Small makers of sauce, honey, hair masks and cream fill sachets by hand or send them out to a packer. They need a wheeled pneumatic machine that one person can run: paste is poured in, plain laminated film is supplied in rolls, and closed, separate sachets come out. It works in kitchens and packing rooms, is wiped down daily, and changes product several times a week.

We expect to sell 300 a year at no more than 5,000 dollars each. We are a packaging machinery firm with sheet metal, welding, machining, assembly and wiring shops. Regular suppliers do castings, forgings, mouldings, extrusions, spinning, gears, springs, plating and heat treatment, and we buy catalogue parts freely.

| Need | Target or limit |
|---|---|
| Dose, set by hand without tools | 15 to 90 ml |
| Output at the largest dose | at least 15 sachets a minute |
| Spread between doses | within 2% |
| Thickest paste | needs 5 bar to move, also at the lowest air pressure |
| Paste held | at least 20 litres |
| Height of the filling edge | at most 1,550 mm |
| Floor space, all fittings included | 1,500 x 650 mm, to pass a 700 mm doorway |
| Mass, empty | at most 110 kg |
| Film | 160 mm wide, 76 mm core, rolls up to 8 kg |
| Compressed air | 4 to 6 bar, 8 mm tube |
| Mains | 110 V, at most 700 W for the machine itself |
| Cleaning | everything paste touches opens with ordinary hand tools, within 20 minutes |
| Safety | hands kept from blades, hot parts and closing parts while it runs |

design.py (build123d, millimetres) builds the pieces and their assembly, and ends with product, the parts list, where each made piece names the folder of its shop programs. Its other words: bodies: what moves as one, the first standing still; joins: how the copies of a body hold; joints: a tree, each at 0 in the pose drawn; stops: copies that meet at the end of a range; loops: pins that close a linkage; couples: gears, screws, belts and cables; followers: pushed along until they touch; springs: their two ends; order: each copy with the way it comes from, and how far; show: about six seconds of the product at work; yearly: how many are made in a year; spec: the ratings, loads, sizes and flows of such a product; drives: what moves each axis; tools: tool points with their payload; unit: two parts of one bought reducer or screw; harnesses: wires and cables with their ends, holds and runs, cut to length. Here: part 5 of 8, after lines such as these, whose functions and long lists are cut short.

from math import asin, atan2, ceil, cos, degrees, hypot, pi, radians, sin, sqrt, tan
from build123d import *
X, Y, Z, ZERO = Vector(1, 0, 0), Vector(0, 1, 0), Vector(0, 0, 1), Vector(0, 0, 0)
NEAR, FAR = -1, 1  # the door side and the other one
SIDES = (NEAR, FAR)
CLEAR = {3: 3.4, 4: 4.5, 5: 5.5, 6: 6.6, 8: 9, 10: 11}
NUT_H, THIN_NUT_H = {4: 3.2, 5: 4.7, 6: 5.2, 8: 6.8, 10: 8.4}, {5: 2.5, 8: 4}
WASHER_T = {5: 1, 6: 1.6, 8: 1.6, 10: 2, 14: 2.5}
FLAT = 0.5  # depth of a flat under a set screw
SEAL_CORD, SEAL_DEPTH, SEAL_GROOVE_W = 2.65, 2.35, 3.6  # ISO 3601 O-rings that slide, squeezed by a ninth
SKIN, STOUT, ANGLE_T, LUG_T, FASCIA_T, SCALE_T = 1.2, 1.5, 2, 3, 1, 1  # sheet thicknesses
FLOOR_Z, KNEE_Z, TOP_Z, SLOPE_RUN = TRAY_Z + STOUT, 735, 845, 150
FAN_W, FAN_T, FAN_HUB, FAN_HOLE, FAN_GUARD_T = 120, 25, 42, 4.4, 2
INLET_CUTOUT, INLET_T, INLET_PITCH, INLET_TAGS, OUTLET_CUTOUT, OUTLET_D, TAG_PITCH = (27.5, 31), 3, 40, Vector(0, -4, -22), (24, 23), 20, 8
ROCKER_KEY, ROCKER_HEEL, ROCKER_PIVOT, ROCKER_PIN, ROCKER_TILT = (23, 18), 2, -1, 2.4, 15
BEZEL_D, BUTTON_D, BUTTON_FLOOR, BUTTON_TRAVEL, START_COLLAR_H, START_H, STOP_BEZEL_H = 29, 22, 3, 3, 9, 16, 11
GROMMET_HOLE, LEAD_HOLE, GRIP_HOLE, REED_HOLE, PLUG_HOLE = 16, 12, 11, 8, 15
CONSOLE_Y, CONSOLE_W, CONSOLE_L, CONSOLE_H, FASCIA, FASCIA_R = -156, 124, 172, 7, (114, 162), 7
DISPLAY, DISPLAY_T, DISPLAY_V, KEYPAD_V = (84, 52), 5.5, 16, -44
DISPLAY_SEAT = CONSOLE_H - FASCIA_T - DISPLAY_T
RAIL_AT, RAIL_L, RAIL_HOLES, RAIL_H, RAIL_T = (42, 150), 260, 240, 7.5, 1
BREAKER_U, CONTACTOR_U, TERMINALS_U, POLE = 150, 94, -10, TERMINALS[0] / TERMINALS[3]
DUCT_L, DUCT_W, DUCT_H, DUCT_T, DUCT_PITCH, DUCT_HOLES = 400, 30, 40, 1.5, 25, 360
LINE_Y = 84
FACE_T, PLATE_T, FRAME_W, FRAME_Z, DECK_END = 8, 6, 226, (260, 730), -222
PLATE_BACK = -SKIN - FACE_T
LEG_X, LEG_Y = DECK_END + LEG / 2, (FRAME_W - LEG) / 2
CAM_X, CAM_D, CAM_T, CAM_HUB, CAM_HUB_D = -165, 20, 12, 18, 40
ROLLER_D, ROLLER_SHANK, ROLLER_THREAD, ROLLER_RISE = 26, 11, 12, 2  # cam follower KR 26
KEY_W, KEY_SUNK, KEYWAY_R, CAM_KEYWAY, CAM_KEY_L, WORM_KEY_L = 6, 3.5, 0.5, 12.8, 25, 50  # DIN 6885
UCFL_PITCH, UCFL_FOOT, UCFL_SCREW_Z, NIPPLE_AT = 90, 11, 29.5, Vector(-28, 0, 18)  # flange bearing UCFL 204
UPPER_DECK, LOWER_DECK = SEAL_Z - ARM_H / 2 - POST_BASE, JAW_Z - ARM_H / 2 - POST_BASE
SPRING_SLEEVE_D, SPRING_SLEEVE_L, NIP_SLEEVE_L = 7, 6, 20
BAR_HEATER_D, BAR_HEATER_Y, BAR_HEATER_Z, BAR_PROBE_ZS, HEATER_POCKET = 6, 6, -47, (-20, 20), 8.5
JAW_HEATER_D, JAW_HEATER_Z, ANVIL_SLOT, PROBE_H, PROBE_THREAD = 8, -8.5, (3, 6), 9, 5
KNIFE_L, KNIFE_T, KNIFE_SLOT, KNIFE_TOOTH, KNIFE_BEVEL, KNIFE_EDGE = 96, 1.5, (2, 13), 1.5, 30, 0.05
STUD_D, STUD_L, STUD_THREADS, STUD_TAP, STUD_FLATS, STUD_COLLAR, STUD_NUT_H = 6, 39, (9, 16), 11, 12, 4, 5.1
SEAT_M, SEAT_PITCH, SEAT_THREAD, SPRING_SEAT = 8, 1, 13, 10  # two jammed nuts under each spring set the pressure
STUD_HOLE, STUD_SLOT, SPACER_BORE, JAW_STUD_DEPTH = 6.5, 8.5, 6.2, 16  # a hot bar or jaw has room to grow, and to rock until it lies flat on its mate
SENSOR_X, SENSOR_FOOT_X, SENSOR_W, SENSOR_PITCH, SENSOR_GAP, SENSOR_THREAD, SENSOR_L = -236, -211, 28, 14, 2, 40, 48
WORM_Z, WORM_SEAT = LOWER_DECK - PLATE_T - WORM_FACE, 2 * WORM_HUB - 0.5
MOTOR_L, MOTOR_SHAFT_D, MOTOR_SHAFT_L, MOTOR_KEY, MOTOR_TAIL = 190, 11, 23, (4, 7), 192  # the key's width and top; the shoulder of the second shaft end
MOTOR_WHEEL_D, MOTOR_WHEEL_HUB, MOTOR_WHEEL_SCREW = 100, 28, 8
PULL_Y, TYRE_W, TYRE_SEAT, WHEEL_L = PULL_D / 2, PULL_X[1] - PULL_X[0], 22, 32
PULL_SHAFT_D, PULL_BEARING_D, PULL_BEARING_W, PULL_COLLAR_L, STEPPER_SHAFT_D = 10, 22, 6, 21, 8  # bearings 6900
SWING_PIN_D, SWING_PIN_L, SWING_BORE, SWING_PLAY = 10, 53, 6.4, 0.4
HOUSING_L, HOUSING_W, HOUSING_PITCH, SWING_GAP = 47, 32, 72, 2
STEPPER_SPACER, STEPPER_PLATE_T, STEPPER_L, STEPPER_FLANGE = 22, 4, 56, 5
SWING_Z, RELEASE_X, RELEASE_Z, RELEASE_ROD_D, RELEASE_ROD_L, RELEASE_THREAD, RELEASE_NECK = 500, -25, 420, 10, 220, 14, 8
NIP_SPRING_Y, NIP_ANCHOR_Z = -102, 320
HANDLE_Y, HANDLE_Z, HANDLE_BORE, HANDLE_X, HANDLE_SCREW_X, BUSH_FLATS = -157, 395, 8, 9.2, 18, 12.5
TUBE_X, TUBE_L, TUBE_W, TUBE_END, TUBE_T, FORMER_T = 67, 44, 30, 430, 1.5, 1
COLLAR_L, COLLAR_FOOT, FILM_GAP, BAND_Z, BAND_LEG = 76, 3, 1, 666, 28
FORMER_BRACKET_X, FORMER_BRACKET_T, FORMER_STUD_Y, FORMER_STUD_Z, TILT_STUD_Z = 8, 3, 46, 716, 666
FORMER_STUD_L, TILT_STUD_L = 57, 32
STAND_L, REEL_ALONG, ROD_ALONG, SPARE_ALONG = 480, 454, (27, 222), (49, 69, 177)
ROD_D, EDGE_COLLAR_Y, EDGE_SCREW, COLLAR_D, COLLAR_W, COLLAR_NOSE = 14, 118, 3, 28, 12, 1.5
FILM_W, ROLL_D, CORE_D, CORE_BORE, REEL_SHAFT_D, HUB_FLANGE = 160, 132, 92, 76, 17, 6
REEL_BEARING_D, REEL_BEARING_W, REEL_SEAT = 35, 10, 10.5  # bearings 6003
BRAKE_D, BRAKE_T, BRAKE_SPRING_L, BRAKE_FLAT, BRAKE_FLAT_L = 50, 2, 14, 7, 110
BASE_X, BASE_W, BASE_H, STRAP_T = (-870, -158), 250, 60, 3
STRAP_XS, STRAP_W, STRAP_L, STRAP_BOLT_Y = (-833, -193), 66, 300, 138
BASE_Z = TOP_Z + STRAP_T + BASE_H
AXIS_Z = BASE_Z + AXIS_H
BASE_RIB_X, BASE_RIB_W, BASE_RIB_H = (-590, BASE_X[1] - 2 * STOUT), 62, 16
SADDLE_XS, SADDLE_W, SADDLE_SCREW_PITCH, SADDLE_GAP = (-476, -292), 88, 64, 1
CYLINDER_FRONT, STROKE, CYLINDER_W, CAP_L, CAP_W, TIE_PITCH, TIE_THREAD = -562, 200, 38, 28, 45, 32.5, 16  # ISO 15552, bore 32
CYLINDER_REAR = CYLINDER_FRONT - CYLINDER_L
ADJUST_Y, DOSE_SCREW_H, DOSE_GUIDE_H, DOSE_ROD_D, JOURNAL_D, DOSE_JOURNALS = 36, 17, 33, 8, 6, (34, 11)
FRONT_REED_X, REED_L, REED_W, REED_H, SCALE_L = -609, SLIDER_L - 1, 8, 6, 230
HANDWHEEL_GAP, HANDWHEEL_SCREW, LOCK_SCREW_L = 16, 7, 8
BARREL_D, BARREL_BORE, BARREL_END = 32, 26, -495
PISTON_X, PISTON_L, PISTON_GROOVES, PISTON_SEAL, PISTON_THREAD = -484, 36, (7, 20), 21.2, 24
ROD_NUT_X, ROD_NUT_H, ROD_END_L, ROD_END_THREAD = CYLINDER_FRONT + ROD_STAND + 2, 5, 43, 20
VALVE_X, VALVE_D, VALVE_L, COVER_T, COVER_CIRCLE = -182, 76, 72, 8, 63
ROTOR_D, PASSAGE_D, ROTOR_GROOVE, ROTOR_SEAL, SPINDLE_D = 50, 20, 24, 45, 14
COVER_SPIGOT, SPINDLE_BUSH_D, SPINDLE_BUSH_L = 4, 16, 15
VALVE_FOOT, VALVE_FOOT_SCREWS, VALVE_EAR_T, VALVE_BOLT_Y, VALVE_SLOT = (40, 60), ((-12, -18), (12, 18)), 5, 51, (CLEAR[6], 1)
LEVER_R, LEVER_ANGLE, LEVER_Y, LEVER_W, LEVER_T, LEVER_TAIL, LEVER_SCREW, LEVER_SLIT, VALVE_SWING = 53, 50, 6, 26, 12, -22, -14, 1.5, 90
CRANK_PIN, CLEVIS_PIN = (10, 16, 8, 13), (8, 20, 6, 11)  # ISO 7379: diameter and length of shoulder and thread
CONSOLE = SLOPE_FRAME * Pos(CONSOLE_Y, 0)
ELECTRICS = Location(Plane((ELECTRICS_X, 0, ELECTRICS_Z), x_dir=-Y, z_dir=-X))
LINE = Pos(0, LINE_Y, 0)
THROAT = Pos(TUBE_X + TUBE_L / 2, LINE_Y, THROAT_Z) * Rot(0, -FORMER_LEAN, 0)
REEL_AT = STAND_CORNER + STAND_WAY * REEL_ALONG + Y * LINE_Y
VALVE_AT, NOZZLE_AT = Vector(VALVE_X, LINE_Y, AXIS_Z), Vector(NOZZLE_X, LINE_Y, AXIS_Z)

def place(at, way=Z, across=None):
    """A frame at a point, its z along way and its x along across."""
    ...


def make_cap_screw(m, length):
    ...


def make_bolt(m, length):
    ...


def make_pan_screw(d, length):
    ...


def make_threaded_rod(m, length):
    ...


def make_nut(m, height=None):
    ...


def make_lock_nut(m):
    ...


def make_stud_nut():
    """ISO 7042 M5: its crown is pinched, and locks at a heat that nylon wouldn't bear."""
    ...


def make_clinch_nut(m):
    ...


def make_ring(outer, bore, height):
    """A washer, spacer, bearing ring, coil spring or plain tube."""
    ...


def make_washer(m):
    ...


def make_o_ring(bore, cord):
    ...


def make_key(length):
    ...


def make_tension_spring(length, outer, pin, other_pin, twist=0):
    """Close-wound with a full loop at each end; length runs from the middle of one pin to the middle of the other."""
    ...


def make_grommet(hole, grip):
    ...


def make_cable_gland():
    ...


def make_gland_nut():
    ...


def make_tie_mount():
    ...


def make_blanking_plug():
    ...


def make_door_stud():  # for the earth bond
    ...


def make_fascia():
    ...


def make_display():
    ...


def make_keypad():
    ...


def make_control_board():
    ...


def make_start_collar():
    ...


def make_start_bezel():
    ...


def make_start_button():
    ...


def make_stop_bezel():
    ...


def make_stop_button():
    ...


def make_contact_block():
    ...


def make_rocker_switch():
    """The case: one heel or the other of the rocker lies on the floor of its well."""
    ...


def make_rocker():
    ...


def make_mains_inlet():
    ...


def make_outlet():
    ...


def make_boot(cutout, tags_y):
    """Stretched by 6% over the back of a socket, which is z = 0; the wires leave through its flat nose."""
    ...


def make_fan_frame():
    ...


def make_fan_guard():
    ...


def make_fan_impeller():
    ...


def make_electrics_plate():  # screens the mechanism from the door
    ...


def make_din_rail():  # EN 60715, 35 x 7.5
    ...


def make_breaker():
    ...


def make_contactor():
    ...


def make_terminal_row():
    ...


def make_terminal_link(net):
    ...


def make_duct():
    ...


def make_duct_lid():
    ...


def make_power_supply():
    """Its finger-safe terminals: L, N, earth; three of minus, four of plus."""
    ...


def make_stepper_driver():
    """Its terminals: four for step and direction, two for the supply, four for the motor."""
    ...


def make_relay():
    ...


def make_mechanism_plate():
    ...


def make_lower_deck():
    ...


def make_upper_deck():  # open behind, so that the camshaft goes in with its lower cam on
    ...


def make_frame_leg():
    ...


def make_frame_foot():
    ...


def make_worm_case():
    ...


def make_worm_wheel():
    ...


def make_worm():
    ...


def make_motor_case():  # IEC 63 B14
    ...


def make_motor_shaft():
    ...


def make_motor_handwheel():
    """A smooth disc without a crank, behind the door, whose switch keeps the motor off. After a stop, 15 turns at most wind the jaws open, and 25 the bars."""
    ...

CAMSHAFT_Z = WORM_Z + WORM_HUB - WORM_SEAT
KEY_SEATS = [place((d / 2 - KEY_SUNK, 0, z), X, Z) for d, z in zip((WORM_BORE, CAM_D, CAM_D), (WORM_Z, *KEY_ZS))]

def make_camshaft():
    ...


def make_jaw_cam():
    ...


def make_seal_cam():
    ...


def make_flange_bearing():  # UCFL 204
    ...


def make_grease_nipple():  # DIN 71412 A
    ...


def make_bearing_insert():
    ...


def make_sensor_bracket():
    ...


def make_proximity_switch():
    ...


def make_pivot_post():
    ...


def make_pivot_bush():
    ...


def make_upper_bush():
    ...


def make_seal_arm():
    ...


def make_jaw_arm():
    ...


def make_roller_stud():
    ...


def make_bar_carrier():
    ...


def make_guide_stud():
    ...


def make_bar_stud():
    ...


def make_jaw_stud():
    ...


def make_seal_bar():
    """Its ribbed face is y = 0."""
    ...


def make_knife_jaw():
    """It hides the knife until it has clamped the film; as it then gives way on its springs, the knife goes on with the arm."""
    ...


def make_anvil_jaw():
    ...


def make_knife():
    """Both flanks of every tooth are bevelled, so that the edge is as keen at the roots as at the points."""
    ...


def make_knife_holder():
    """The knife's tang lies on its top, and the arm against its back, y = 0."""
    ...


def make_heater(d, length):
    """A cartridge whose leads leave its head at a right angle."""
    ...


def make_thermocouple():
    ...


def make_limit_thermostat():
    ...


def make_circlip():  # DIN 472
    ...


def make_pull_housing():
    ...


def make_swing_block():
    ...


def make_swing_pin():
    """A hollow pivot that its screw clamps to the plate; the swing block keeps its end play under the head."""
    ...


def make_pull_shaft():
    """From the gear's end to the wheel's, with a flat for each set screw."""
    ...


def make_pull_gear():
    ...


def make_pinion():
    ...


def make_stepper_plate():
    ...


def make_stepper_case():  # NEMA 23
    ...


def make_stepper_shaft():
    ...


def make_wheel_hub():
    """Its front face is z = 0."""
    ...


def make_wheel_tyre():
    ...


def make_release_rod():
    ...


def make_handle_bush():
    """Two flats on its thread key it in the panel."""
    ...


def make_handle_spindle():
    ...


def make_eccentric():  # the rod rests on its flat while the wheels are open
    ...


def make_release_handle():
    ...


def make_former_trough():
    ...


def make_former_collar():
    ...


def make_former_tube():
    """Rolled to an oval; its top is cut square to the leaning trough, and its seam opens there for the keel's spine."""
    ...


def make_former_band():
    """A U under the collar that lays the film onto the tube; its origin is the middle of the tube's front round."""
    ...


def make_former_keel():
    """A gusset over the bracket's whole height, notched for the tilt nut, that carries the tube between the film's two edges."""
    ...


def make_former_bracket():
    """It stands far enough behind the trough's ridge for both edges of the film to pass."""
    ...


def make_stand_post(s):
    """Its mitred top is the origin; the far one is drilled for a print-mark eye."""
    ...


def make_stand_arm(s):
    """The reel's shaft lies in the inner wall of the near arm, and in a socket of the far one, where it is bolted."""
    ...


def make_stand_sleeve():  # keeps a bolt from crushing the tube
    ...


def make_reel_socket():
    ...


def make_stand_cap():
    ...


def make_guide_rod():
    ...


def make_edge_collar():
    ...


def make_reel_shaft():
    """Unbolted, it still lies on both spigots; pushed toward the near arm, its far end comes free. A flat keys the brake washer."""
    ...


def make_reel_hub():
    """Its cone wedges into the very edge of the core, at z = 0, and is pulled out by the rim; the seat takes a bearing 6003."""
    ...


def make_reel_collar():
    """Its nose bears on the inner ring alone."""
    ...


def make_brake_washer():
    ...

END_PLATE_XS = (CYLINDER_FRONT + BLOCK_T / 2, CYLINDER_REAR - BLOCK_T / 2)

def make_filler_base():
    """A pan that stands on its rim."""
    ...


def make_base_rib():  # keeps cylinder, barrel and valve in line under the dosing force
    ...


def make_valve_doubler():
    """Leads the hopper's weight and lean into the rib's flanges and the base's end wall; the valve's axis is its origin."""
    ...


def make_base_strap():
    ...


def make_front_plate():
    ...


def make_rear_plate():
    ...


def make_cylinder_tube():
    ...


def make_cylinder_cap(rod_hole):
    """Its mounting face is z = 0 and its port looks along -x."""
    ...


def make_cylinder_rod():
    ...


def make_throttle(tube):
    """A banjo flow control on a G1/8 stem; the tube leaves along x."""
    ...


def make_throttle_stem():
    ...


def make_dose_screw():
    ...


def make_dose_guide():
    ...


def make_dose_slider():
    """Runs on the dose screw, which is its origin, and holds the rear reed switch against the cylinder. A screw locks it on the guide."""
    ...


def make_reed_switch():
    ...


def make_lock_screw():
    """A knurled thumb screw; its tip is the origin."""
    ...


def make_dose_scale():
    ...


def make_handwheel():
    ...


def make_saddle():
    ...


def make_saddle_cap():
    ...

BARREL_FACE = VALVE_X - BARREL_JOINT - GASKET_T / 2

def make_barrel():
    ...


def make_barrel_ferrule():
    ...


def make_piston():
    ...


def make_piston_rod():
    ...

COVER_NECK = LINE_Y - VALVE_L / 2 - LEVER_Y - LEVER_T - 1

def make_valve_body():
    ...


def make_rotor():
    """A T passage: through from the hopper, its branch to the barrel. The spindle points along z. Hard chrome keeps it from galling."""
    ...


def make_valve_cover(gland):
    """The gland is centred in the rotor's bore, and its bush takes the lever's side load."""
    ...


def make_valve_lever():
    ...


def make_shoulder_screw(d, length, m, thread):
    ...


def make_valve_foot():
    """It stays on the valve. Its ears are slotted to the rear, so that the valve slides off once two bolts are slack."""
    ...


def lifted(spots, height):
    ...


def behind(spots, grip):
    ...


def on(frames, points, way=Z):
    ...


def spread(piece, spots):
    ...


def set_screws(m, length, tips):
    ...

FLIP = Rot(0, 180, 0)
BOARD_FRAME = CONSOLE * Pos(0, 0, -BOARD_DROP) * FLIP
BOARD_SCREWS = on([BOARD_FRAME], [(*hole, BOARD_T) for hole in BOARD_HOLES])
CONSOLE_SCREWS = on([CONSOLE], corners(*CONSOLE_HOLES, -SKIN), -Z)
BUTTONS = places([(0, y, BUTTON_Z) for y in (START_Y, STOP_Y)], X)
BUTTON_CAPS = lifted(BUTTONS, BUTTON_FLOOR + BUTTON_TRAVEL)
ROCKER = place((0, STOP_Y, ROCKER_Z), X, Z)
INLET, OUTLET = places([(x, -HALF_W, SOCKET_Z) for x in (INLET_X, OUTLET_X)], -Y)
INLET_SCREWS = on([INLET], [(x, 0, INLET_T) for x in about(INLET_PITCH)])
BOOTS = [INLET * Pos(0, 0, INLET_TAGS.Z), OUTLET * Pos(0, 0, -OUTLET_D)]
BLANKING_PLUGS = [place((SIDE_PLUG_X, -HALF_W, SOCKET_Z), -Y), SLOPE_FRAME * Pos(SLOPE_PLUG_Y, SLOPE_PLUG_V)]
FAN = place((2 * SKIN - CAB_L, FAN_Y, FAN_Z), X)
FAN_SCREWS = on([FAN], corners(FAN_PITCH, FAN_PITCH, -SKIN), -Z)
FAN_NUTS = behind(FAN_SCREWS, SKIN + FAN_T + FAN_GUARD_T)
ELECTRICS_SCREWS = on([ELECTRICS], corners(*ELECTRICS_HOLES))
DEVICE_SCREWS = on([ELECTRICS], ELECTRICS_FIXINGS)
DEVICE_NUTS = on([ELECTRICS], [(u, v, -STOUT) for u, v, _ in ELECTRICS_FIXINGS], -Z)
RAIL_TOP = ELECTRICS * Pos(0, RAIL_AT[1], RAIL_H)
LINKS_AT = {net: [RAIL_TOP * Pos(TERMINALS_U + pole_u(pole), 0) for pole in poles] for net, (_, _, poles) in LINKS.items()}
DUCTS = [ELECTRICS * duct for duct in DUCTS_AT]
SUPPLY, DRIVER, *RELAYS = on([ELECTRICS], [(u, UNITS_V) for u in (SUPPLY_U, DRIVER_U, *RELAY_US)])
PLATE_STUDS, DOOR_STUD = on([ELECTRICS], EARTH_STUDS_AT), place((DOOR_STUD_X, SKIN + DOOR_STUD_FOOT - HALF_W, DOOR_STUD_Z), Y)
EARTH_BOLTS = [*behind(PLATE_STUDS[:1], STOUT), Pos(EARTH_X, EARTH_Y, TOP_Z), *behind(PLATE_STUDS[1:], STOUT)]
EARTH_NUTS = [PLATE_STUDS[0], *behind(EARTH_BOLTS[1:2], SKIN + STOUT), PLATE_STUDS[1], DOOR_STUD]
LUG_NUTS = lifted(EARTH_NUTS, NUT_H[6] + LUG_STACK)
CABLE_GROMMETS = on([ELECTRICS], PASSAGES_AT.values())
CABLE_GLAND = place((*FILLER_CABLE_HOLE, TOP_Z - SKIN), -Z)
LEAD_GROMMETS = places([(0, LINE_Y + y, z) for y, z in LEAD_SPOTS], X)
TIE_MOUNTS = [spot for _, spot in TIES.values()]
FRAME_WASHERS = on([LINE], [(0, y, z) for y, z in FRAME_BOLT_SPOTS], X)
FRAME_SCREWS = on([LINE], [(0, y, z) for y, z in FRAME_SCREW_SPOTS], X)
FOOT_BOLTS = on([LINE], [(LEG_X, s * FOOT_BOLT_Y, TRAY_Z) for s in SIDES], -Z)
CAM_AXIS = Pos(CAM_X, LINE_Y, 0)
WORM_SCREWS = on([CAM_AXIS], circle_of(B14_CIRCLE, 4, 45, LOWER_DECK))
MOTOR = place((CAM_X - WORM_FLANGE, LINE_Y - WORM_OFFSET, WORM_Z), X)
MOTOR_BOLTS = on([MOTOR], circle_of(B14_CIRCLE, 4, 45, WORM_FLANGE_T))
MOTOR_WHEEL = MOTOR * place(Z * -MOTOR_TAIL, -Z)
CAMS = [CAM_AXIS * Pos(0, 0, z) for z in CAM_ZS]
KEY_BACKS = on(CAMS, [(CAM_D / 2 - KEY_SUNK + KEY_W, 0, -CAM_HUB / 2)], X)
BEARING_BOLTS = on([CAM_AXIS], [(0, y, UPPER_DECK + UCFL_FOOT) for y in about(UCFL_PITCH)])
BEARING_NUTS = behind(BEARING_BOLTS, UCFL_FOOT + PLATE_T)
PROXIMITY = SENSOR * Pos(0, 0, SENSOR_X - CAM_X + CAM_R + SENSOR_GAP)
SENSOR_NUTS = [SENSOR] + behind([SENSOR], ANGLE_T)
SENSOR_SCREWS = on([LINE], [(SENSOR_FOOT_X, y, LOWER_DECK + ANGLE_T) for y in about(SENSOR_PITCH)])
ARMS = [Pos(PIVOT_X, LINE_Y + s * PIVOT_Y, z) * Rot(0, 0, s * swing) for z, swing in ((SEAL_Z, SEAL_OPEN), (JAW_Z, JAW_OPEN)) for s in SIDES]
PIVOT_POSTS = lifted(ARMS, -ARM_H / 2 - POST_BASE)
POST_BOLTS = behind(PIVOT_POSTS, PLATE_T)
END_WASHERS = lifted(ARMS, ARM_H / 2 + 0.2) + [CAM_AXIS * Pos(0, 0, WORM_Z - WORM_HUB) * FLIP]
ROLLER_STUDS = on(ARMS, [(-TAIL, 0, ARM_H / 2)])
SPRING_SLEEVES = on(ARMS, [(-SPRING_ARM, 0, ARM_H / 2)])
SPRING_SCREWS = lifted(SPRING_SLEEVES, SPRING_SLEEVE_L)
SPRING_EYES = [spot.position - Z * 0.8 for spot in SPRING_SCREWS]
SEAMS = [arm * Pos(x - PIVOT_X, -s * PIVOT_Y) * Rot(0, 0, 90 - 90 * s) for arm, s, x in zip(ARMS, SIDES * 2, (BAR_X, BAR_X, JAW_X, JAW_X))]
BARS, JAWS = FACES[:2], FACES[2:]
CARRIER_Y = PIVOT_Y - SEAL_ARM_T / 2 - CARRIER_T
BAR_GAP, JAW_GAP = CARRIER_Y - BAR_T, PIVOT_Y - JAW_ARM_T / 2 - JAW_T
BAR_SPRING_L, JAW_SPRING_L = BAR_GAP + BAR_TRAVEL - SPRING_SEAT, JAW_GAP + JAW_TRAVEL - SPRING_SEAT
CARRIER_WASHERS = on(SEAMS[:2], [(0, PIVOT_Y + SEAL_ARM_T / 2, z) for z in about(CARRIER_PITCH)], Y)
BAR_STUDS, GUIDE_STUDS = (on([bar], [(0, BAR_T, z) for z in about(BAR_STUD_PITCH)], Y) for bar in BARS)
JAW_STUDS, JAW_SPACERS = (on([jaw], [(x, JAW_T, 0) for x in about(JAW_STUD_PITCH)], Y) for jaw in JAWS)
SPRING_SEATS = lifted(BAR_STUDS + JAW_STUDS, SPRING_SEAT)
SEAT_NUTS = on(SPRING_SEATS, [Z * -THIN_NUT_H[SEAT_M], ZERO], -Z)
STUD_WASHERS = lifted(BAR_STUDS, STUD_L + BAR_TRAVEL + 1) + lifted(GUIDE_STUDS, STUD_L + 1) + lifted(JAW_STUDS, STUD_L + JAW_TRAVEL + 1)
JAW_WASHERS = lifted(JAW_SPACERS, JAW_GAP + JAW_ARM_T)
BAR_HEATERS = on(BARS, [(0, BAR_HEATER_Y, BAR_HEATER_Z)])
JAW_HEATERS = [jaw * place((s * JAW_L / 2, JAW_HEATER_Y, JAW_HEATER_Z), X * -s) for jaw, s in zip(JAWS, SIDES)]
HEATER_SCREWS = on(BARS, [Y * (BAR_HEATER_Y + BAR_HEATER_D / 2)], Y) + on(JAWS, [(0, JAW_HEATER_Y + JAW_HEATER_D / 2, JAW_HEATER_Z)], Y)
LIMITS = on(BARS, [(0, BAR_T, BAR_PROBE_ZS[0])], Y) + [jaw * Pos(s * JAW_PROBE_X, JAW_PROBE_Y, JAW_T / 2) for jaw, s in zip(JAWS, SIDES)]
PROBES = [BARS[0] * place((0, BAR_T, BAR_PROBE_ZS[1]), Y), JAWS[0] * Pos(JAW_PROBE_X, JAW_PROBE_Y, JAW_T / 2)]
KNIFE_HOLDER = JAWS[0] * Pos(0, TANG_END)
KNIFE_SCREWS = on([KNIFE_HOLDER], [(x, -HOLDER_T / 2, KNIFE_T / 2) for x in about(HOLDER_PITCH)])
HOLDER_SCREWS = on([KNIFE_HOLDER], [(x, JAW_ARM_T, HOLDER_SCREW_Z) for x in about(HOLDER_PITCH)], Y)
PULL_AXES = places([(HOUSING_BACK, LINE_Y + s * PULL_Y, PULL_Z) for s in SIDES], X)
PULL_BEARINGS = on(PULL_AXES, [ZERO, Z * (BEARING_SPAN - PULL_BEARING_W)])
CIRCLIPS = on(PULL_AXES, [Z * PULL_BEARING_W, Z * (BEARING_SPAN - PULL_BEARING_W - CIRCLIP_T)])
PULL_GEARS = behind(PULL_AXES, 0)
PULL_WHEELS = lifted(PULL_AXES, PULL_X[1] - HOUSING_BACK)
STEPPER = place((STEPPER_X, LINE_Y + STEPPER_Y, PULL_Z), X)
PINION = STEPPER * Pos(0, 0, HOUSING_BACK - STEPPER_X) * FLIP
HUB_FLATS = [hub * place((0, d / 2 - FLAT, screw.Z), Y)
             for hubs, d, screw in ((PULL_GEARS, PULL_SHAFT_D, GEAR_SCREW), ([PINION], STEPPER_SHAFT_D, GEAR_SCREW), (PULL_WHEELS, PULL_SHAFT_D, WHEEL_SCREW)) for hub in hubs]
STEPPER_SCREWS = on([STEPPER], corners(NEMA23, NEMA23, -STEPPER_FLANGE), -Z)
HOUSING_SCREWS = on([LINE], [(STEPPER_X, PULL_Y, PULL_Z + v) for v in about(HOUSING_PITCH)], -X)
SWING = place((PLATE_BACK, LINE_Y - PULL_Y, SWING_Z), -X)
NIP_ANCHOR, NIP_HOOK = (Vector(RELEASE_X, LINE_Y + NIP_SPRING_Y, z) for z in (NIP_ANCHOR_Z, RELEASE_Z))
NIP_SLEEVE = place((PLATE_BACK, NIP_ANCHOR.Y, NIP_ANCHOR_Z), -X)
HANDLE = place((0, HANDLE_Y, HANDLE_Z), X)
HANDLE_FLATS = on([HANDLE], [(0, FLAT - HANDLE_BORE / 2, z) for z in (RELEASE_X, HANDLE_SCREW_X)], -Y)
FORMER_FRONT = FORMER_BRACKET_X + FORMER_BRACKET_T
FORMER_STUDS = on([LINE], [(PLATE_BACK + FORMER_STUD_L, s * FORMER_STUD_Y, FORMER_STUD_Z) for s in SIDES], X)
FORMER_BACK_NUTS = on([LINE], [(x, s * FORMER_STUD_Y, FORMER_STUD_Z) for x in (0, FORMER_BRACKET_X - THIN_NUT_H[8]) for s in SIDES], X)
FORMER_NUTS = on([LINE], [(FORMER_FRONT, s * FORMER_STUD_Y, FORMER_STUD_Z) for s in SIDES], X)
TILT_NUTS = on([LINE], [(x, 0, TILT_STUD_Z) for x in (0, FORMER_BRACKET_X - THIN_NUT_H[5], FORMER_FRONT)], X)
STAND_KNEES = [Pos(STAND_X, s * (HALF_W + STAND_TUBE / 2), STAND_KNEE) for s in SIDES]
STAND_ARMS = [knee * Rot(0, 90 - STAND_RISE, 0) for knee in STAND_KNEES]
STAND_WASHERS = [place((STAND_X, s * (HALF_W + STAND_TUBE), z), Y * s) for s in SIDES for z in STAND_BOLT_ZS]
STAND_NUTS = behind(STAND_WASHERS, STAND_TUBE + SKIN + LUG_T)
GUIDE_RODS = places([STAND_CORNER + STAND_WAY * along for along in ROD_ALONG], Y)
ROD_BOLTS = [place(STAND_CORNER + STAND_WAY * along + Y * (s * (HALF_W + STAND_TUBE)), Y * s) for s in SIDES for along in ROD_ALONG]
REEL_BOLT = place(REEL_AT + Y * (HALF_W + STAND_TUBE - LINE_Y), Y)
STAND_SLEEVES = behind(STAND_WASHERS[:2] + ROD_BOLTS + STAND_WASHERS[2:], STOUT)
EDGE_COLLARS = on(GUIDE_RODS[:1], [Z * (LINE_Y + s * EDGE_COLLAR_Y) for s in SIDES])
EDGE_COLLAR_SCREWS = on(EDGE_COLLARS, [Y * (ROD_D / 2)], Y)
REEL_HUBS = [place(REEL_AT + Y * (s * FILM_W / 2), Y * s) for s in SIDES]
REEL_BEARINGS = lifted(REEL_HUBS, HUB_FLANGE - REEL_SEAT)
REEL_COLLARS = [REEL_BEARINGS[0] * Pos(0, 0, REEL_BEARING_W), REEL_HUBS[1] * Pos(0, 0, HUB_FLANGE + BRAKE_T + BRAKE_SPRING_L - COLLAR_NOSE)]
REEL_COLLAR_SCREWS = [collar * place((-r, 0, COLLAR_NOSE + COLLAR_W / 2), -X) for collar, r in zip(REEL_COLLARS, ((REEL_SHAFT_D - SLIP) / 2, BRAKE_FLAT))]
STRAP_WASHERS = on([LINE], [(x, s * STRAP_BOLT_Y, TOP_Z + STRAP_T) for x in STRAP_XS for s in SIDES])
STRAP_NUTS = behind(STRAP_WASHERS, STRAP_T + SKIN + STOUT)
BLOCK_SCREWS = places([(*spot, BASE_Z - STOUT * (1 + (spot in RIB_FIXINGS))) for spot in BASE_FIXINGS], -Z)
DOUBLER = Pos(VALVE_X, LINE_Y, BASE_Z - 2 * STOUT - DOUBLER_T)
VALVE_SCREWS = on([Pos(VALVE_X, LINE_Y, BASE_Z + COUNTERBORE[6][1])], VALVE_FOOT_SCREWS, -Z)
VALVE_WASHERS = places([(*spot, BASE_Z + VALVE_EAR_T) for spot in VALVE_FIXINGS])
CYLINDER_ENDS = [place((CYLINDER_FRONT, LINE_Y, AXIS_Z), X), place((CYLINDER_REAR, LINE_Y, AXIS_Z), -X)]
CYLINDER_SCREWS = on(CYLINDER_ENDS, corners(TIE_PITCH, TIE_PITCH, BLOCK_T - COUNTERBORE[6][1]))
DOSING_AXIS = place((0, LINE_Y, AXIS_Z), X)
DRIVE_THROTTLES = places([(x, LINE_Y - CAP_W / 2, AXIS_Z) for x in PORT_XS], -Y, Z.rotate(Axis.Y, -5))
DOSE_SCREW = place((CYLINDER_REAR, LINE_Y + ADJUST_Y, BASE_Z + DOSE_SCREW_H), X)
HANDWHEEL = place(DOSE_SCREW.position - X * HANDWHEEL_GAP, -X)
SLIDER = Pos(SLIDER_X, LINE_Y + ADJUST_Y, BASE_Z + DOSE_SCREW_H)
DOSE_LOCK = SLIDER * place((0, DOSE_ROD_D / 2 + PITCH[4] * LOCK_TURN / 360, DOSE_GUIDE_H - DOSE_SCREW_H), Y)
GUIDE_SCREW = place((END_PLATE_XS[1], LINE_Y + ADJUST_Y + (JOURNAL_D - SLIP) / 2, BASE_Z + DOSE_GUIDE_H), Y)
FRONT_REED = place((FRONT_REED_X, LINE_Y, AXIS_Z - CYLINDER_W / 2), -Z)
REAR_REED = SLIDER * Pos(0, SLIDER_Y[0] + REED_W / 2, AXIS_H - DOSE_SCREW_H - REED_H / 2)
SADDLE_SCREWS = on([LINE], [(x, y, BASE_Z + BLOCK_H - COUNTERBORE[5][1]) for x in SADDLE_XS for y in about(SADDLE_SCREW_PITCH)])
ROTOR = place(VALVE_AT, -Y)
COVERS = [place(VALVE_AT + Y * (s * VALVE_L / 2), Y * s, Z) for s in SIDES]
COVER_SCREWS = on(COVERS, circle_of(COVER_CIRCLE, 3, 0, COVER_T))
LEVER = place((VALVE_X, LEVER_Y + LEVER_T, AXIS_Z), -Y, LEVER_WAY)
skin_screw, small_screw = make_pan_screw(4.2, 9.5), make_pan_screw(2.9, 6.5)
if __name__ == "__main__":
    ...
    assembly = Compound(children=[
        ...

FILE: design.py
        CONSOLE * Pos(0, 0, CONSOLE_H - FASCIA_T) * make_fascia(),  # Fascia-1
        CONSOLE * Pos(0, DISPLAY_V, DISPLAY_SEAT) * make_display(),  # Display-1
        CONSOLE * Pos(0, KEYPAD_V, CONSOLE_H) * make_keypad(),  # Keypad-1
        BOARD_FRAME * make_control_board(),  # Control board-1
        *spread(make_pan_screw(2.9, 9.5), BOARD_SCREWS),  # Board screw
        *spread(small_screw, CONSOLE_SCREWS),  # Console screw
        BUTTONS[0] * make_start_collar(),  # Start collar-1
        BUTTONS[0] * Pos(0, 0, START_COLLAR_H) * make_start_bezel(),  # Start bezel-1
        BUTTON_CAPS[0] * make_start_button(),  # Start button-1
        BUTTONS[1] * make_stop_bezel(),  # Stop bezel-1
        BUTTON_CAPS[1] * make_stop_button(),  # Stop button-1
        *spread(make_contact_block(), behind(BUTTONS, SKIN)),  # Contact block
        ROCKER * make_rocker_switch(),  # Mains switch-1
        ROCKER * Pos(0, 0, ROCKER_PIVOT) * Rot(0, -ROCKER_TILT, 0) * make_rocker(),  # Mains rocker-1
        INLET * make_mains_inlet(),  # Mains inlet-1
        *spread(make_pan_screw(2.9, 9.5), INLET_SCREWS),  # Inlet screw
        OUTLET * make_outlet(),  # Outlet socket-1
        BOOTS[0] * make_boot(INLET_CUTOUT, INLET_TAGS.Y),  # Inlet boot-1
        BOOTS[1] * make_boot(OUTLET_CUTOUT, 0),  # Outlet boot-1
        *spread(make_blanking_plug(), BLANKING_PLUGS),  # Blanking plug
        FAN * make_fan_frame(),  # Fan frame-1
        FAN * Pos(0, 0, 3.2) * make_fan_impeller(),  # Fan impeller-1
        FAN * Pos(0, 0, FAN_T) * make_fan_guard(),  # Fan guard-1
        *spread(make_pan_screw(4, 35), FAN_SCREWS),  # Fan screw
        *spread(make_nut(4), FAN_NUTS),  # Fan nut
        ELECTRICS * make_electrics_plate(),  # Electrics plate-1
        *spread(skin_screw, ELECTRICS_SCREWS),  # Electrics screw
        ELECTRICS * Pos(*RAIL_AT) * make_din_rail(),  # DIN rail-1
        RAIL_TOP * Pos(BREAKER_U, 0) * make_breaker(),  # Breaker-1
        RAIL_TOP * Pos(CONTACTOR_U, 0) * make_contactor(),  # Contactor-1
        RAIL_TOP * Pos(TERMINALS_U, 0) * make_terminal_row(),  # Terminal row-1
        *spread(make_terminal_link("motor"), LINKS_AT["motor"]),  # Motor terminal
        *spread(make_terminal_link("line"), LINKS_AT["line"]),  # Line terminal
        *spread(make_terminal_link("neutral"), LINKS_AT["neutral"]),  # Neutral terminal
        *spread(make_terminal_link("earth"), LINKS_AT["earth"]),  # Earth terminal
        *spread(make_duct(), DUCTS),  # Wiring duct
        *spread(make_duct_lid(), lifted(DUCTS, DUCT_H)),  # Duct lid
        SUPPLY * make_power_supply(),  # Power supply-1
        DRIVER * make_stepper_driver(),  # Stepper driver-1
        *spread(make_relay(), RELAYS),  # Solid-state relay
        *spread(make_pan_screw(4, 8), DEVICE_SCREWS),  # Device screw
        *spread(make_clinch_nut(4), DEVICE_NUTS),  # Device nut
        *spread(make_pan_screw(6, 20), EARTH_BOLTS),  # Earth stud
        DOOR_STUD * make_door_stud(),  # Door stud-1
        *spread(make_nut(6), EARTH_NUTS),  # Earth nut
        *spread(make_nut(6), LUG_NUTS),  # Lug nut
        *spread(make_grommet(GROMMET_HOLE, STOUT), CABLE_GROMMETS),  # Cable grommet
        *spread(make_grommet(LEAD_HOLE, SKIN), LEAD_GROMMETS),  # Lead grommet
        CABLE_GLAND * make_cable_gland(),  # Cable gland-1
        *spread(make_gland_nut(), behind([CABLE_GLAND], SKIN)),  # Gland nut
        *spread(make_tie_mount(), TIE_MOUNTS),  # Tie mount

        place((PLATE_BACK, LINE_Y, 0), X) * make_mechanism_plate(),  # Mechanism plate-1
        CAM_AXIS * Pos(0, 0, LOWER_DECK) * make_lower_deck(),  # Lower deck-1
        CAM_AXIS * Pos(0, 0, UPPER_DECK) * make_upper_deck(),  # Upper deck-1
        *spread(make_frame_leg(), on([LINE], [(LEG_X, s * LEG_Y, FLOOR_Z + PLATE_T) for s in SIDES])),  # Frame leg
        Pos(LEG_X, LINE_Y, FLOOR_Z) * make_frame_foot(),  # Frame foot-1
        *spread(make_washer(8), FRAME_WASHERS),  # Frame washer
        *spread(make_bolt(8, 12), lifted(FRAME_WASHERS, WASHER_T[8])),  # Frame bolt
        *spread(make_pan_screw(5, 8), FRAME_SCREWS),  # Frame screw
        *spread(make_bolt(6, 10), FOOT_BOLTS),  # Foot bolt
        CAM_AXIS * Pos(0, 0, WORM_Z) * make_worm_case(),  # Worm box-1
        CAM_AXIS * Pos(0, 0, WORM_Z) * make_worm_wheel(),  # Worm wheel-1
        MOTOR * make_worm(),  # Worm-1
        *spread(make_cap_screw(6, 14), WORM_SCREWS),  # Worm box screw
        MOTOR * make_motor_case(),  # Motor case-1
        MOTOR * make_motor_shaft(),  # Motor shaft-1
        *spread(make_bolt(5, 14), MOTOR_BOLTS),  # Motor bolt
        MOTOR_WHEEL * make_motor_handwheel(),  # Motor handwheel-1
        *set_screws(5, 6, on([MOTOR_WHEEL], [(MOTOR_KEY[1], 0, MOTOR_WHEEL_SCREW)], X)),  # Motor set screw
        CAM_AXIS * Pos(0, 0, CAMSHAFT_Z) * make_camshaft(),  # Camshaft-1
        CAM_AXIS * KEY_SEATS[0] * make_key(WORM_KEY_L),  # Worm key-1
        *spread(make_key(CAM_KEY_L), [CAM_AXIS * seat for seat in KEY_SEATS[1:]]),  # Cam key
        CAMS[0] * make_jaw_cam(),  # Jaw cam-1
        CAMS[1] * make_seal_cam(),  # Seal cam-1
        *set_screws(6, 8, KEY_BACKS),  # Cam set screw
        CAM_AXIS * Pos(0, 0, UPPER_DECK) * make_flange_bearing(),  # Flange bearing-1
        CAM_AXIS * Pos(0, 0, UPPER_DECK) * make_bearing_insert(),  # Bearing insert-1
        CAM_AXIS * place(NIPPLE_AT + Z * UPPER_DECK, -X) * make_grease_nipple(),  # Grease nipple-1
        *set_screws(5, 5, on([CAM_AXIS], [(-CAM_D / 2, 0, UPPER_DECK + UCFL_SCREW_Z)], -X)),  # Bearing set screw
        *spread(make_bolt(10, 30), BEARING_BOLTS),  # Bearing bolt
        *spread(make_lock_nut(10), BEARING_NUTS),  # Bearing nut
        Pos(SENSOR_X, LINE_Y, LOWER_DECK) * make_sensor_bracket(),  # Sensor bracket-1
        *spread(make_cap_screw(4, 8), SENSOR_SCREWS),  # Sensor screw
        PROXIMITY * make_proximity_switch(),  # Proximity switch-1
        *spread(make_nut(12, 6), SENSOR_NUTS),  # Sensor nut

        *spread(make_pivot_post(), PIVOT_POSTS),  # Pivot post
        *spread(make_bolt(10, 18), POST_BOLTS),  # Post bolt
        *spread(make_pivot_bush(), ARMS),  # Pivot bush
        *spread(make_upper_bush(), ARMS),  # Upper bush
        *spread(make_ring(26, CLEAR[6], 3), END_WASHERS),  # End washer
        *spread(make_bolt(6, 12), lifted(END_WASHERS, 3)),  # End screw
        *spread(make_seal_arm(), ARMS[:2]),  # Seal arm
        *spread(make_jaw_arm(), ARMS[2:]),  # Jaw arm
        *spread(make_roller_stud(), ROLLER_STUDS),  # Roller stud
        *spread(make_ring(ROLLER_D, 12.06, CAM_T), lifted(ROLLER_STUDS, ROLLER_RISE)),  # Cam roller
        *spread(make_pan_screw(5, 16), SPRING_SCREWS),  # Spring screw
        *spread(make_ring(SPRING_SLEEVE_D, 5.2, SPRING_SLEEVE_L), SPRING_SLEEVES),  # Spring sleeve
        place(SPRING_EYES[0], Y) * make_tension_spring((SPRING_EYES[1] - SPRING_EYES[0]).length, 12, SPRING_SLEEVE_D, SPRING_SLEEVE_D),  # Seal return spring-1
        place(SPRING_EYES[2], Y) * make_tension_spring((SPRING_EYES[3] - SPRING_EYES[2]).length, 12, SPRING_SLEEVE_D, SPRING_SLEEVE_D),  # Jaw return spring-1
        *spread(make_bar_carrier(), on(SEAMS[:2], [Y * CARRIER_Y])),  # Bar carrier
        *spread(make_washer(5), CARRIER_WASHERS),  # Carrier washer
        *spread(make_pan_screw(5, 16), lifted(CARRIER_WASHERS, WASHER_T[5])),  # Carrier screw
        *spread(make_seal_bar(), BARS),  # Seal bar
        JAWS[0] * make_knife_jaw(),  # Knife jaw-1
        JAWS[1] * make_anvil_jaw(),  # Anvil jaw-1
        JAWS[0] * Pos(0, 0, -KNIFE_T / 2) * make_knife(),  # Knife-1
        KNIFE_HOLDER * make_knife_holder(),  # Knife holder-1
        *spread(make_cap_screw(4, 8), KNIFE_SCREWS),  # Knife screw
        *spread(make_cap_screw(5, 25), HOLDER_SCREWS),  # Holder screw
        *spread(make_guide_stud(), GUIDE_STUDS),  # Guide stud
        *spread(make_bar_stud(), BAR_STUDS),  # Bar stud
        *spread(make_jaw_stud(), JAW_STUDS),  # Jaw stud
        *spread(make_nut(SEAT_M, THIN_NUT_H[SEAT_M]), SEAT_NUTS),  # Seat nut
        *spread(make_washer(5), STUD_WASHERS),  # Stud washer
        *spread(make_stud_nut(), lifted(STUD_WASHERS, WASHER_T[5])),  # Stud nut
        SPRING_SEATS[0] * make_ring(14, 9, BAR_SPRING_L),  # Lower bar spring-1
        SPRING_SEATS[1] * make_ring(12, 8.8, BAR_SPRING_L),  # Upper bar spring-1
        *spread(make_ring(8, SPACER_BORE, BAR_GAP - STUD_COLLAR), lifted(GUIDE_STUDS, STUD_COLLAR)),  # Bar spacer
        *spread(make_ring(13, 8.6, JAW_SPRING_L), SPRING_SEATS[2:]),  # Jaw spring
        *spread(make_ring(10, SPACER_BORE, JAW_GAP), JAW_SPACERS),  # Jaw spacer
        *spread(make_washer(6), JAW_WASHERS),  # Jaw washer
        *spread(make_cap_screw(6, 50), lifted(JAW_WASHERS, WASHER_T[6])),  # Jaw screw
        *spread(make_heater(BAR_HEATER_D, 100), BAR_HEATERS),  # Bar heater
        *spread(make_heater(JAW_HEATER_D, 100), JAW_HEATERS),  # Jaw heater
        *set_screws(4, 10, HEATER_SCREWS),  # Heater screw
        *spread(make_limit_thermostat(), LIMITS[:2]),  # Bar limit thermostat
        *spread(make_limit_thermostat(), LIMITS[2:]),  # Limit thermostat
        *spread(make_thermocouple(), PROBES),  # Thermocouple

        PULL_AXES[0] * make_swing_block(),  # Swing block-1
        PULL_AXES[1] * make_pull_housing(),  # Pull housing-1
        SWING * make_swing_pin(),  # Swing pin-1
        SWING * make_washer(10),  # Swing washer-1
        SWING * Pos(0, 0, SWING_PIN_L) * make_cap_screw(6, 60),  # Swing screw-1
        *spread(make_circlip(), CIRCLIPS),  # Circlip
        *spread(make_ring(PULL_BEARING_D, 14, PULL_BEARING_W), PULL_BEARINGS),  # Pull bearing outer
        *spread(make_ring(13.8, PULL_SHAFT_D, PULL_BEARING_W), PULL_BEARINGS),  # Pull bearing inner
        *spread(make_pull_shaft(), PULL_AXES),  # Pull shaft
        *spread(make_pull_gear(), PULL_GEARS),  # Pull gear
        PINION * make_pinion(),  # Pinion-1
        *spread(make_wheel_hub(), PULL_WHEELS),  # Wheel hub
        *spread(make_wheel_tyre(), PULL_WHEELS),  # Wheel tyre
        *set_screws(4, 5, HUB_FLATS),  # Hub set screw
        STEPPER * make_stepper_plate(),  # Stepper plate-1
        STEPPER * make_stepper_case(),  # Stepper case-1
        STEPPER * make_stepper_shaft(),  # Stepper shaft-1
        *spread(make_cap_screw(4, 10), STEPPER_SCREWS),  # Stepper screw
        *spread(make_ring(12, 6.4, STEPPER_SPACER), behind(HOUSING_SCREWS, STEPPER_PLATE_T)),  # Stepper spacer
        *spread(make_cap_screw(6, 80), HOUSING_SCREWS),  # Housing screw
        place((RELEASE_X, LINE_Y - PULL_Y - HOUSING_W / 2, RELEASE_Z), -Y) * make_release_rod(),  # Release rod-1
        place(NIP_ANCHOR, Z, Y) * make_tension_spring(RELEASE_Z - NIP_ANCHOR_Z, 14, SPRING_SLEEVE_D, RELEASE_NECK, 90),  # Nip spring-1
        NIP_SLEEVE * make_ring(SPRING_SLEEVE_D, 5.2, NIP_SLEEVE_L),  # Nip spring sleeve-1
        NIP_SLEEVE * Pos(0, 0, NIP_SLEEVE_L) * make_pan_screw(5, 25),  # Nip spring screw-1
        HANDLE * make_handle_bush(),  # Handle bush-1
        HANDLE * Pos(0, 0, -SKIN) * FLIP * make_washer(14),  # Handle washer-1
        HANDLE * Pos(0, 0, -SKIN - WASHER_T[14]) * FLIP * make_nut(14, 7),  # Handle nut-1
        HANDLE * make_handle_spindle(),  # Handle spindle-1
        HANDLE * Pos(0, 0, RELEASE_X) * make_eccentric(),  # Eccentric-1
        HANDLE * Pos(0, 0, HANDLE_X) * make_release_handle(),  # Release handle-1
        *set_screws(5, 12, HANDLE_FLATS[:1]),  # Eccentric screw
        *set_screws(5, 6, HANDLE_FLATS[1:]),  # Handle set screw

        THROAT * make_former_trough(),  # Former trough-1
        THROAT * make_former_collar(),  # Former collar-1
        Pos(TUBE_X, LINE_Y, TUBE_END) * make_former_tube(),  # Former tube-1
        Pos(TUBE_X + (TUBE_L - TUBE_W) / 2, LINE_Y, BAND_Z) * make_former_band(),  # Former band-1
        Pos(FORMER_FRONT, LINE_Y, FORMER_STUD_Z) * make_former_keel(),  # Former keel-1
        place((FORMER_BRACKET_X, LINE_Y, FORMER_STUD_Z), X) * make_former_bracket(),  # Former bracket-1
        *spread(make_threaded_rod(8, FORMER_STUD_L), FORMER_STUDS),  # Former stud
        *spread(make_nut(8, THIN_NUT_H[8]), FORMER_BACK_NUTS),  # Former back nut
        *spread(make_nut(8), FORMER_NUTS),  # Former nut
        place((PLATE_BACK + TILT_STUD_L, LINE_Y, TILT_STUD_Z), X) * make_threaded_rod(5, TILT_STUD_L),  # Tilt stud-1
        *spread(make_nut(5, THIN_NUT_H[5]), TILT_NUTS),  # Tilt nut

        STAND_KNEES[0] * make_stand_post(NEAR),  # Near stand post-1
        STAND_KNEES[1] * make_stand_post(FAR),  # Far stand post-1
        STAND_ARMS[0] * make_stand_arm(NEAR),  # Near stand arm-1
        STAND_ARMS[1] * make_stand_arm(FAR),  # Far stand arm-1
        *spread(make_stand_cap(), lifted(STAND_ARMS, STAND_L)),  # Stand cap
        *spread(make_stand_sleeve(), STAND_SLEEVES),  # Stand sleeve
        *spread(make_reel_socket(), behind([REEL_BOLT], STOUT)),  # Reel socket
        *spread(make_washer(8), STAND_WASHERS),  # Stand washer
        *spread(make_bolt(8, 45), lifted(STAND_WASHERS, WASHER_T[8])),  # Stand bolt
        *spread(make_lock_nut(8), STAND_NUTS),  # Stand nut
        *spread(make_guide_rod(), GUIDE_RODS),  # Guide rod
        *spread(make_bolt(8, 40), [*ROD_BOLTS, REEL_BOLT]),  # Rod bolt
        *spread(make_edge_collar(), EDGE_COLLARS),  # Edge collar

        *set_screws(EDGE_SCREW, 6, EDGE_COLLAR_SCREWS),  # Edge collar screw
        place(REEL_AT - Y * LINE_Y, Y) * make_reel_shaft(),  # Reel shaft-1
        *spread(make_reel_hub(), REEL_HUBS),  # Reel hub
        *spread(make_ring(REEL_BEARING_D, 23, REEL_BEARING_W), REEL_BEARINGS),  # Reel bearing outer
        *spread(make_ring(22.8, REEL_SHAFT_D, REEL_BEARING_W), REEL_BEARINGS),  # Reel bearing inner
        *spread(make_reel_collar(), REEL_COLLARS),  # Reel collar
        *spread(make_cap_screw(5, 10), lifted(REEL_COLLAR_SCREWS, 10)),  # Reel collar screw
        REEL_HUBS[1] * Pos(0, 0, HUB_FLANGE) * make_brake_washer(),  # Brake washer-1
        REEL_HUBS[1] * Pos(0, 0, HUB_FLANGE + BRAKE_T) * make_ring(27, 22.6, BRAKE_SPRING_L),  # Brake spring-1
        REEL_HUBS[0] * FLIP * make_ring(CORE_D, CORE_BORE, FILM_W),  # Film core-1
        REEL_HUBS[0] * FLIP * make_ring(ROLL_D, CORE_D, FILM_W),  # Film roll-1

        Pos(sum(BASE_X) / 2, LINE_Y, BASE_Z) * Rot(180, 0, 0) * make_filler_base(),  # Filler base-1
        place((sum(BASE_RIB_X) / 2, LINE_Y, BASE_Z - STOUT), -Z) * make_base_rib(),  # Base rib-1
        DOUBLER * make_valve_doubler(),  # Valve doubler-1
        *spread(make_base_strap(), on([LINE], [(x, 0, TOP_Z) for x in STRAP_XS])),  # Base strap
        *spread(make_washer(6), STRAP_WASHERS),  # Strap washer
        *spread(make_bolt(6, 16), lifted(STRAP_WASHERS, WASHER_T[6])),  # Strap bolt
        *spread(make_lock_nut(6), STRAP_NUTS),  # Strap nut
        Pos(END_PLATE_XS[0], LINE_Y, BASE_Z) * make_front_plate(),  # Cylinder front plate-1
        Pos(END_PLATE_XS[1], LINE_Y, BASE_Z) * make_rear_plate(),  # Cylinder rear plate-1
        *spread(make_cap_screw(6, 12), BLOCK_SCREWS),  # Block screw
        DOSING_AXIS * Pos(0, 0, CYLINDER_REAR + CAP_L) * make_cylinder_tube(),  # Drive cylinder-1
        CYLINDER_ENDS[0] * make_cylinder_cap(True),  # Drive front cap-1
        CYLINDER_ENDS[1] * make_cylinder_cap(False),  # Drive rear cap-1
        DOSING_AXIS * Pos(0, 0, CYLINDER_REAR + CAP_L) * make_cylinder_rod(),  # Drive rod-1
        FRONT_REED * make_reed_switch(),  # Front reed switch-1
        *spread(make_cap_screw(6, 16), CYLINDER_SCREWS),  # Cylinder screw
        *spread(make_throttle(8), DRIVE_THROTTLES),  # Drive throttle
        *spread(make_throttle_stem(), DRIVE_THROTTLES),  # Drive throttle stem
        DOSE_SCREW * make_dose_screw(),  # Dose screw-1
        DOSE_SCREW * Pos(0, DOSE_GUIDE_H - DOSE_SCREW_H) * make_dose_guide(),  # Dose guide-1
        SLIDER * make_dose_slider(),  # Dose slider-1
        *set_screws(4, 6, [GUIDE_SCREW]),  # Guide screw
        DOSE_LOCK * make_lock_screw(),  # Dose lock screw-1
        REAR_REED * make_reed_switch(),  # Rear reed switch-1
        *set_screws(4, 6, lifted([REAR_REED], REED_H)),  # Reed screw
        place(((CYLINDER_FRONT + CYLINDER_REAR) / 2, LINE_Y + CYLINDER_W / 2, AXIS_Z), Y, -X) * make_dose_scale(),  # Dose scale-1
        HANDWHEEL * make_handwheel(),  # Handwheel-1
        *set_screws(4, 8, on([HANDWHEEL], [(0, FLAT - JOURNAL_D / 2, HANDWHEEL_SCREW)], -Y)),  # Handwheel screw
        *spread(make_saddle(), on([LINE], [(x, 0, BASE_Z) for x in SADDLE_XS])),  # Saddle
        *spread(make_saddle_cap(), on([LINE], [(x, 0, AXIS_Z) for x in SADDLE_XS])),  # Saddle cap
        *spread(make_cap_screw(5, 30), SADDLE_SCREWS),  # Saddle screw
        DOSING_AXIS * Pos(0, 0, BARREL_END) * make_barrel(),  # Barrel-1
        DOSING_AXIS * Pos(0, 0, BARREL_FACE) * FLIP * make_barrel_ferrule(),  # Barrel ferrule-1
        DOSING_AXIS * Pos(0, 0, ROD_NUT_X) * make_nut(10, ROD_NUT_H),  # Rod nut-1
        DOSING_AXIS * Pos(0, 0, ROD_NUT_X + ROD_NUT_H) * make_piston_rod(),  # Piston rod-1
        DOSING_AXIS * Pos(0, 0, PISTON_X) * make_piston(),  # Piston-1
        *spread(make_o_ring(PISTON_SEAL, SEAL_CORD), on([DOSING_AXIS], [Z * (PISTON_X + z) for z in PISTON_GROOVES])),  # Piston seal

        Pos(VALVE_AT) * make_valve_body(),  # Valve body-1
        Pos(VALVE_X, LINE_Y, BASE_Z) * make_valve_foot(),  # Valve foot-1
        *spread(make_cap_screw(6, 12), VALVE_SCREWS),  # Valve screw
        *spread(make_washer(6), VALVE_WASHERS),  # Valve washer
        *spread(make_bolt(6, 16), lifted(VALVE_WASHERS, WASHER_T[6])),  # Valve bolt
        *spread(make_clinch_nut(6), behind(VALVE_WASHERS, VALVE_EAR_T + STOUT)),  # Valve nut
        ROTOR * make_rotor(),  # Rotor-1
        *spread(make_o_ring(ROTOR_SEAL, SEAL_CORD), on([ROTOR], [Z * (s * ROTOR_GROOVE) for s in SIDES])),  # Rotor seal
        COVERS[0] * make_valve_cover(True),  # Gland cover-1
        COVERS[0] * Pos(0, 0, COVER_NECK - SPINDLE_BUSH_L) * make_ring(SPINDLE_BUSH_D + 0.06, SPINDLE_D, SPINDLE_BUSH_L),  # Spindle bush-1
        COVERS[1] * make_valve_cover(False),  # Blind cover-1
        *spread(make_cap_screw(5, 16), COVER_SCREWS),  # Cover screw
        LEVER * make_valve_lever(),  # Valve lever-1
        LEVER * place((LEVER_SCREW, LEVER_W / 2, LEVER_T / 2), Y) * make_cap_screw(5, 25),  # Lever screw-1
        *set_screws(6, 12, on([LEVER], [(0, 2 * FLAT - SPINDLE_D / 2, LEVER_T / 2)], -Y)),  # Lever set screw
        LEVER * Pos(LEVER_R, 0, LEVER_T) * make_washer(10),  # Crank washer-1
        LEVER * Pos(LEVER_R, 0, LEVER_T + CRANK_PIN[1]) * make_shoulder_screw(*CRANK_PIN),  # Crank pin-1
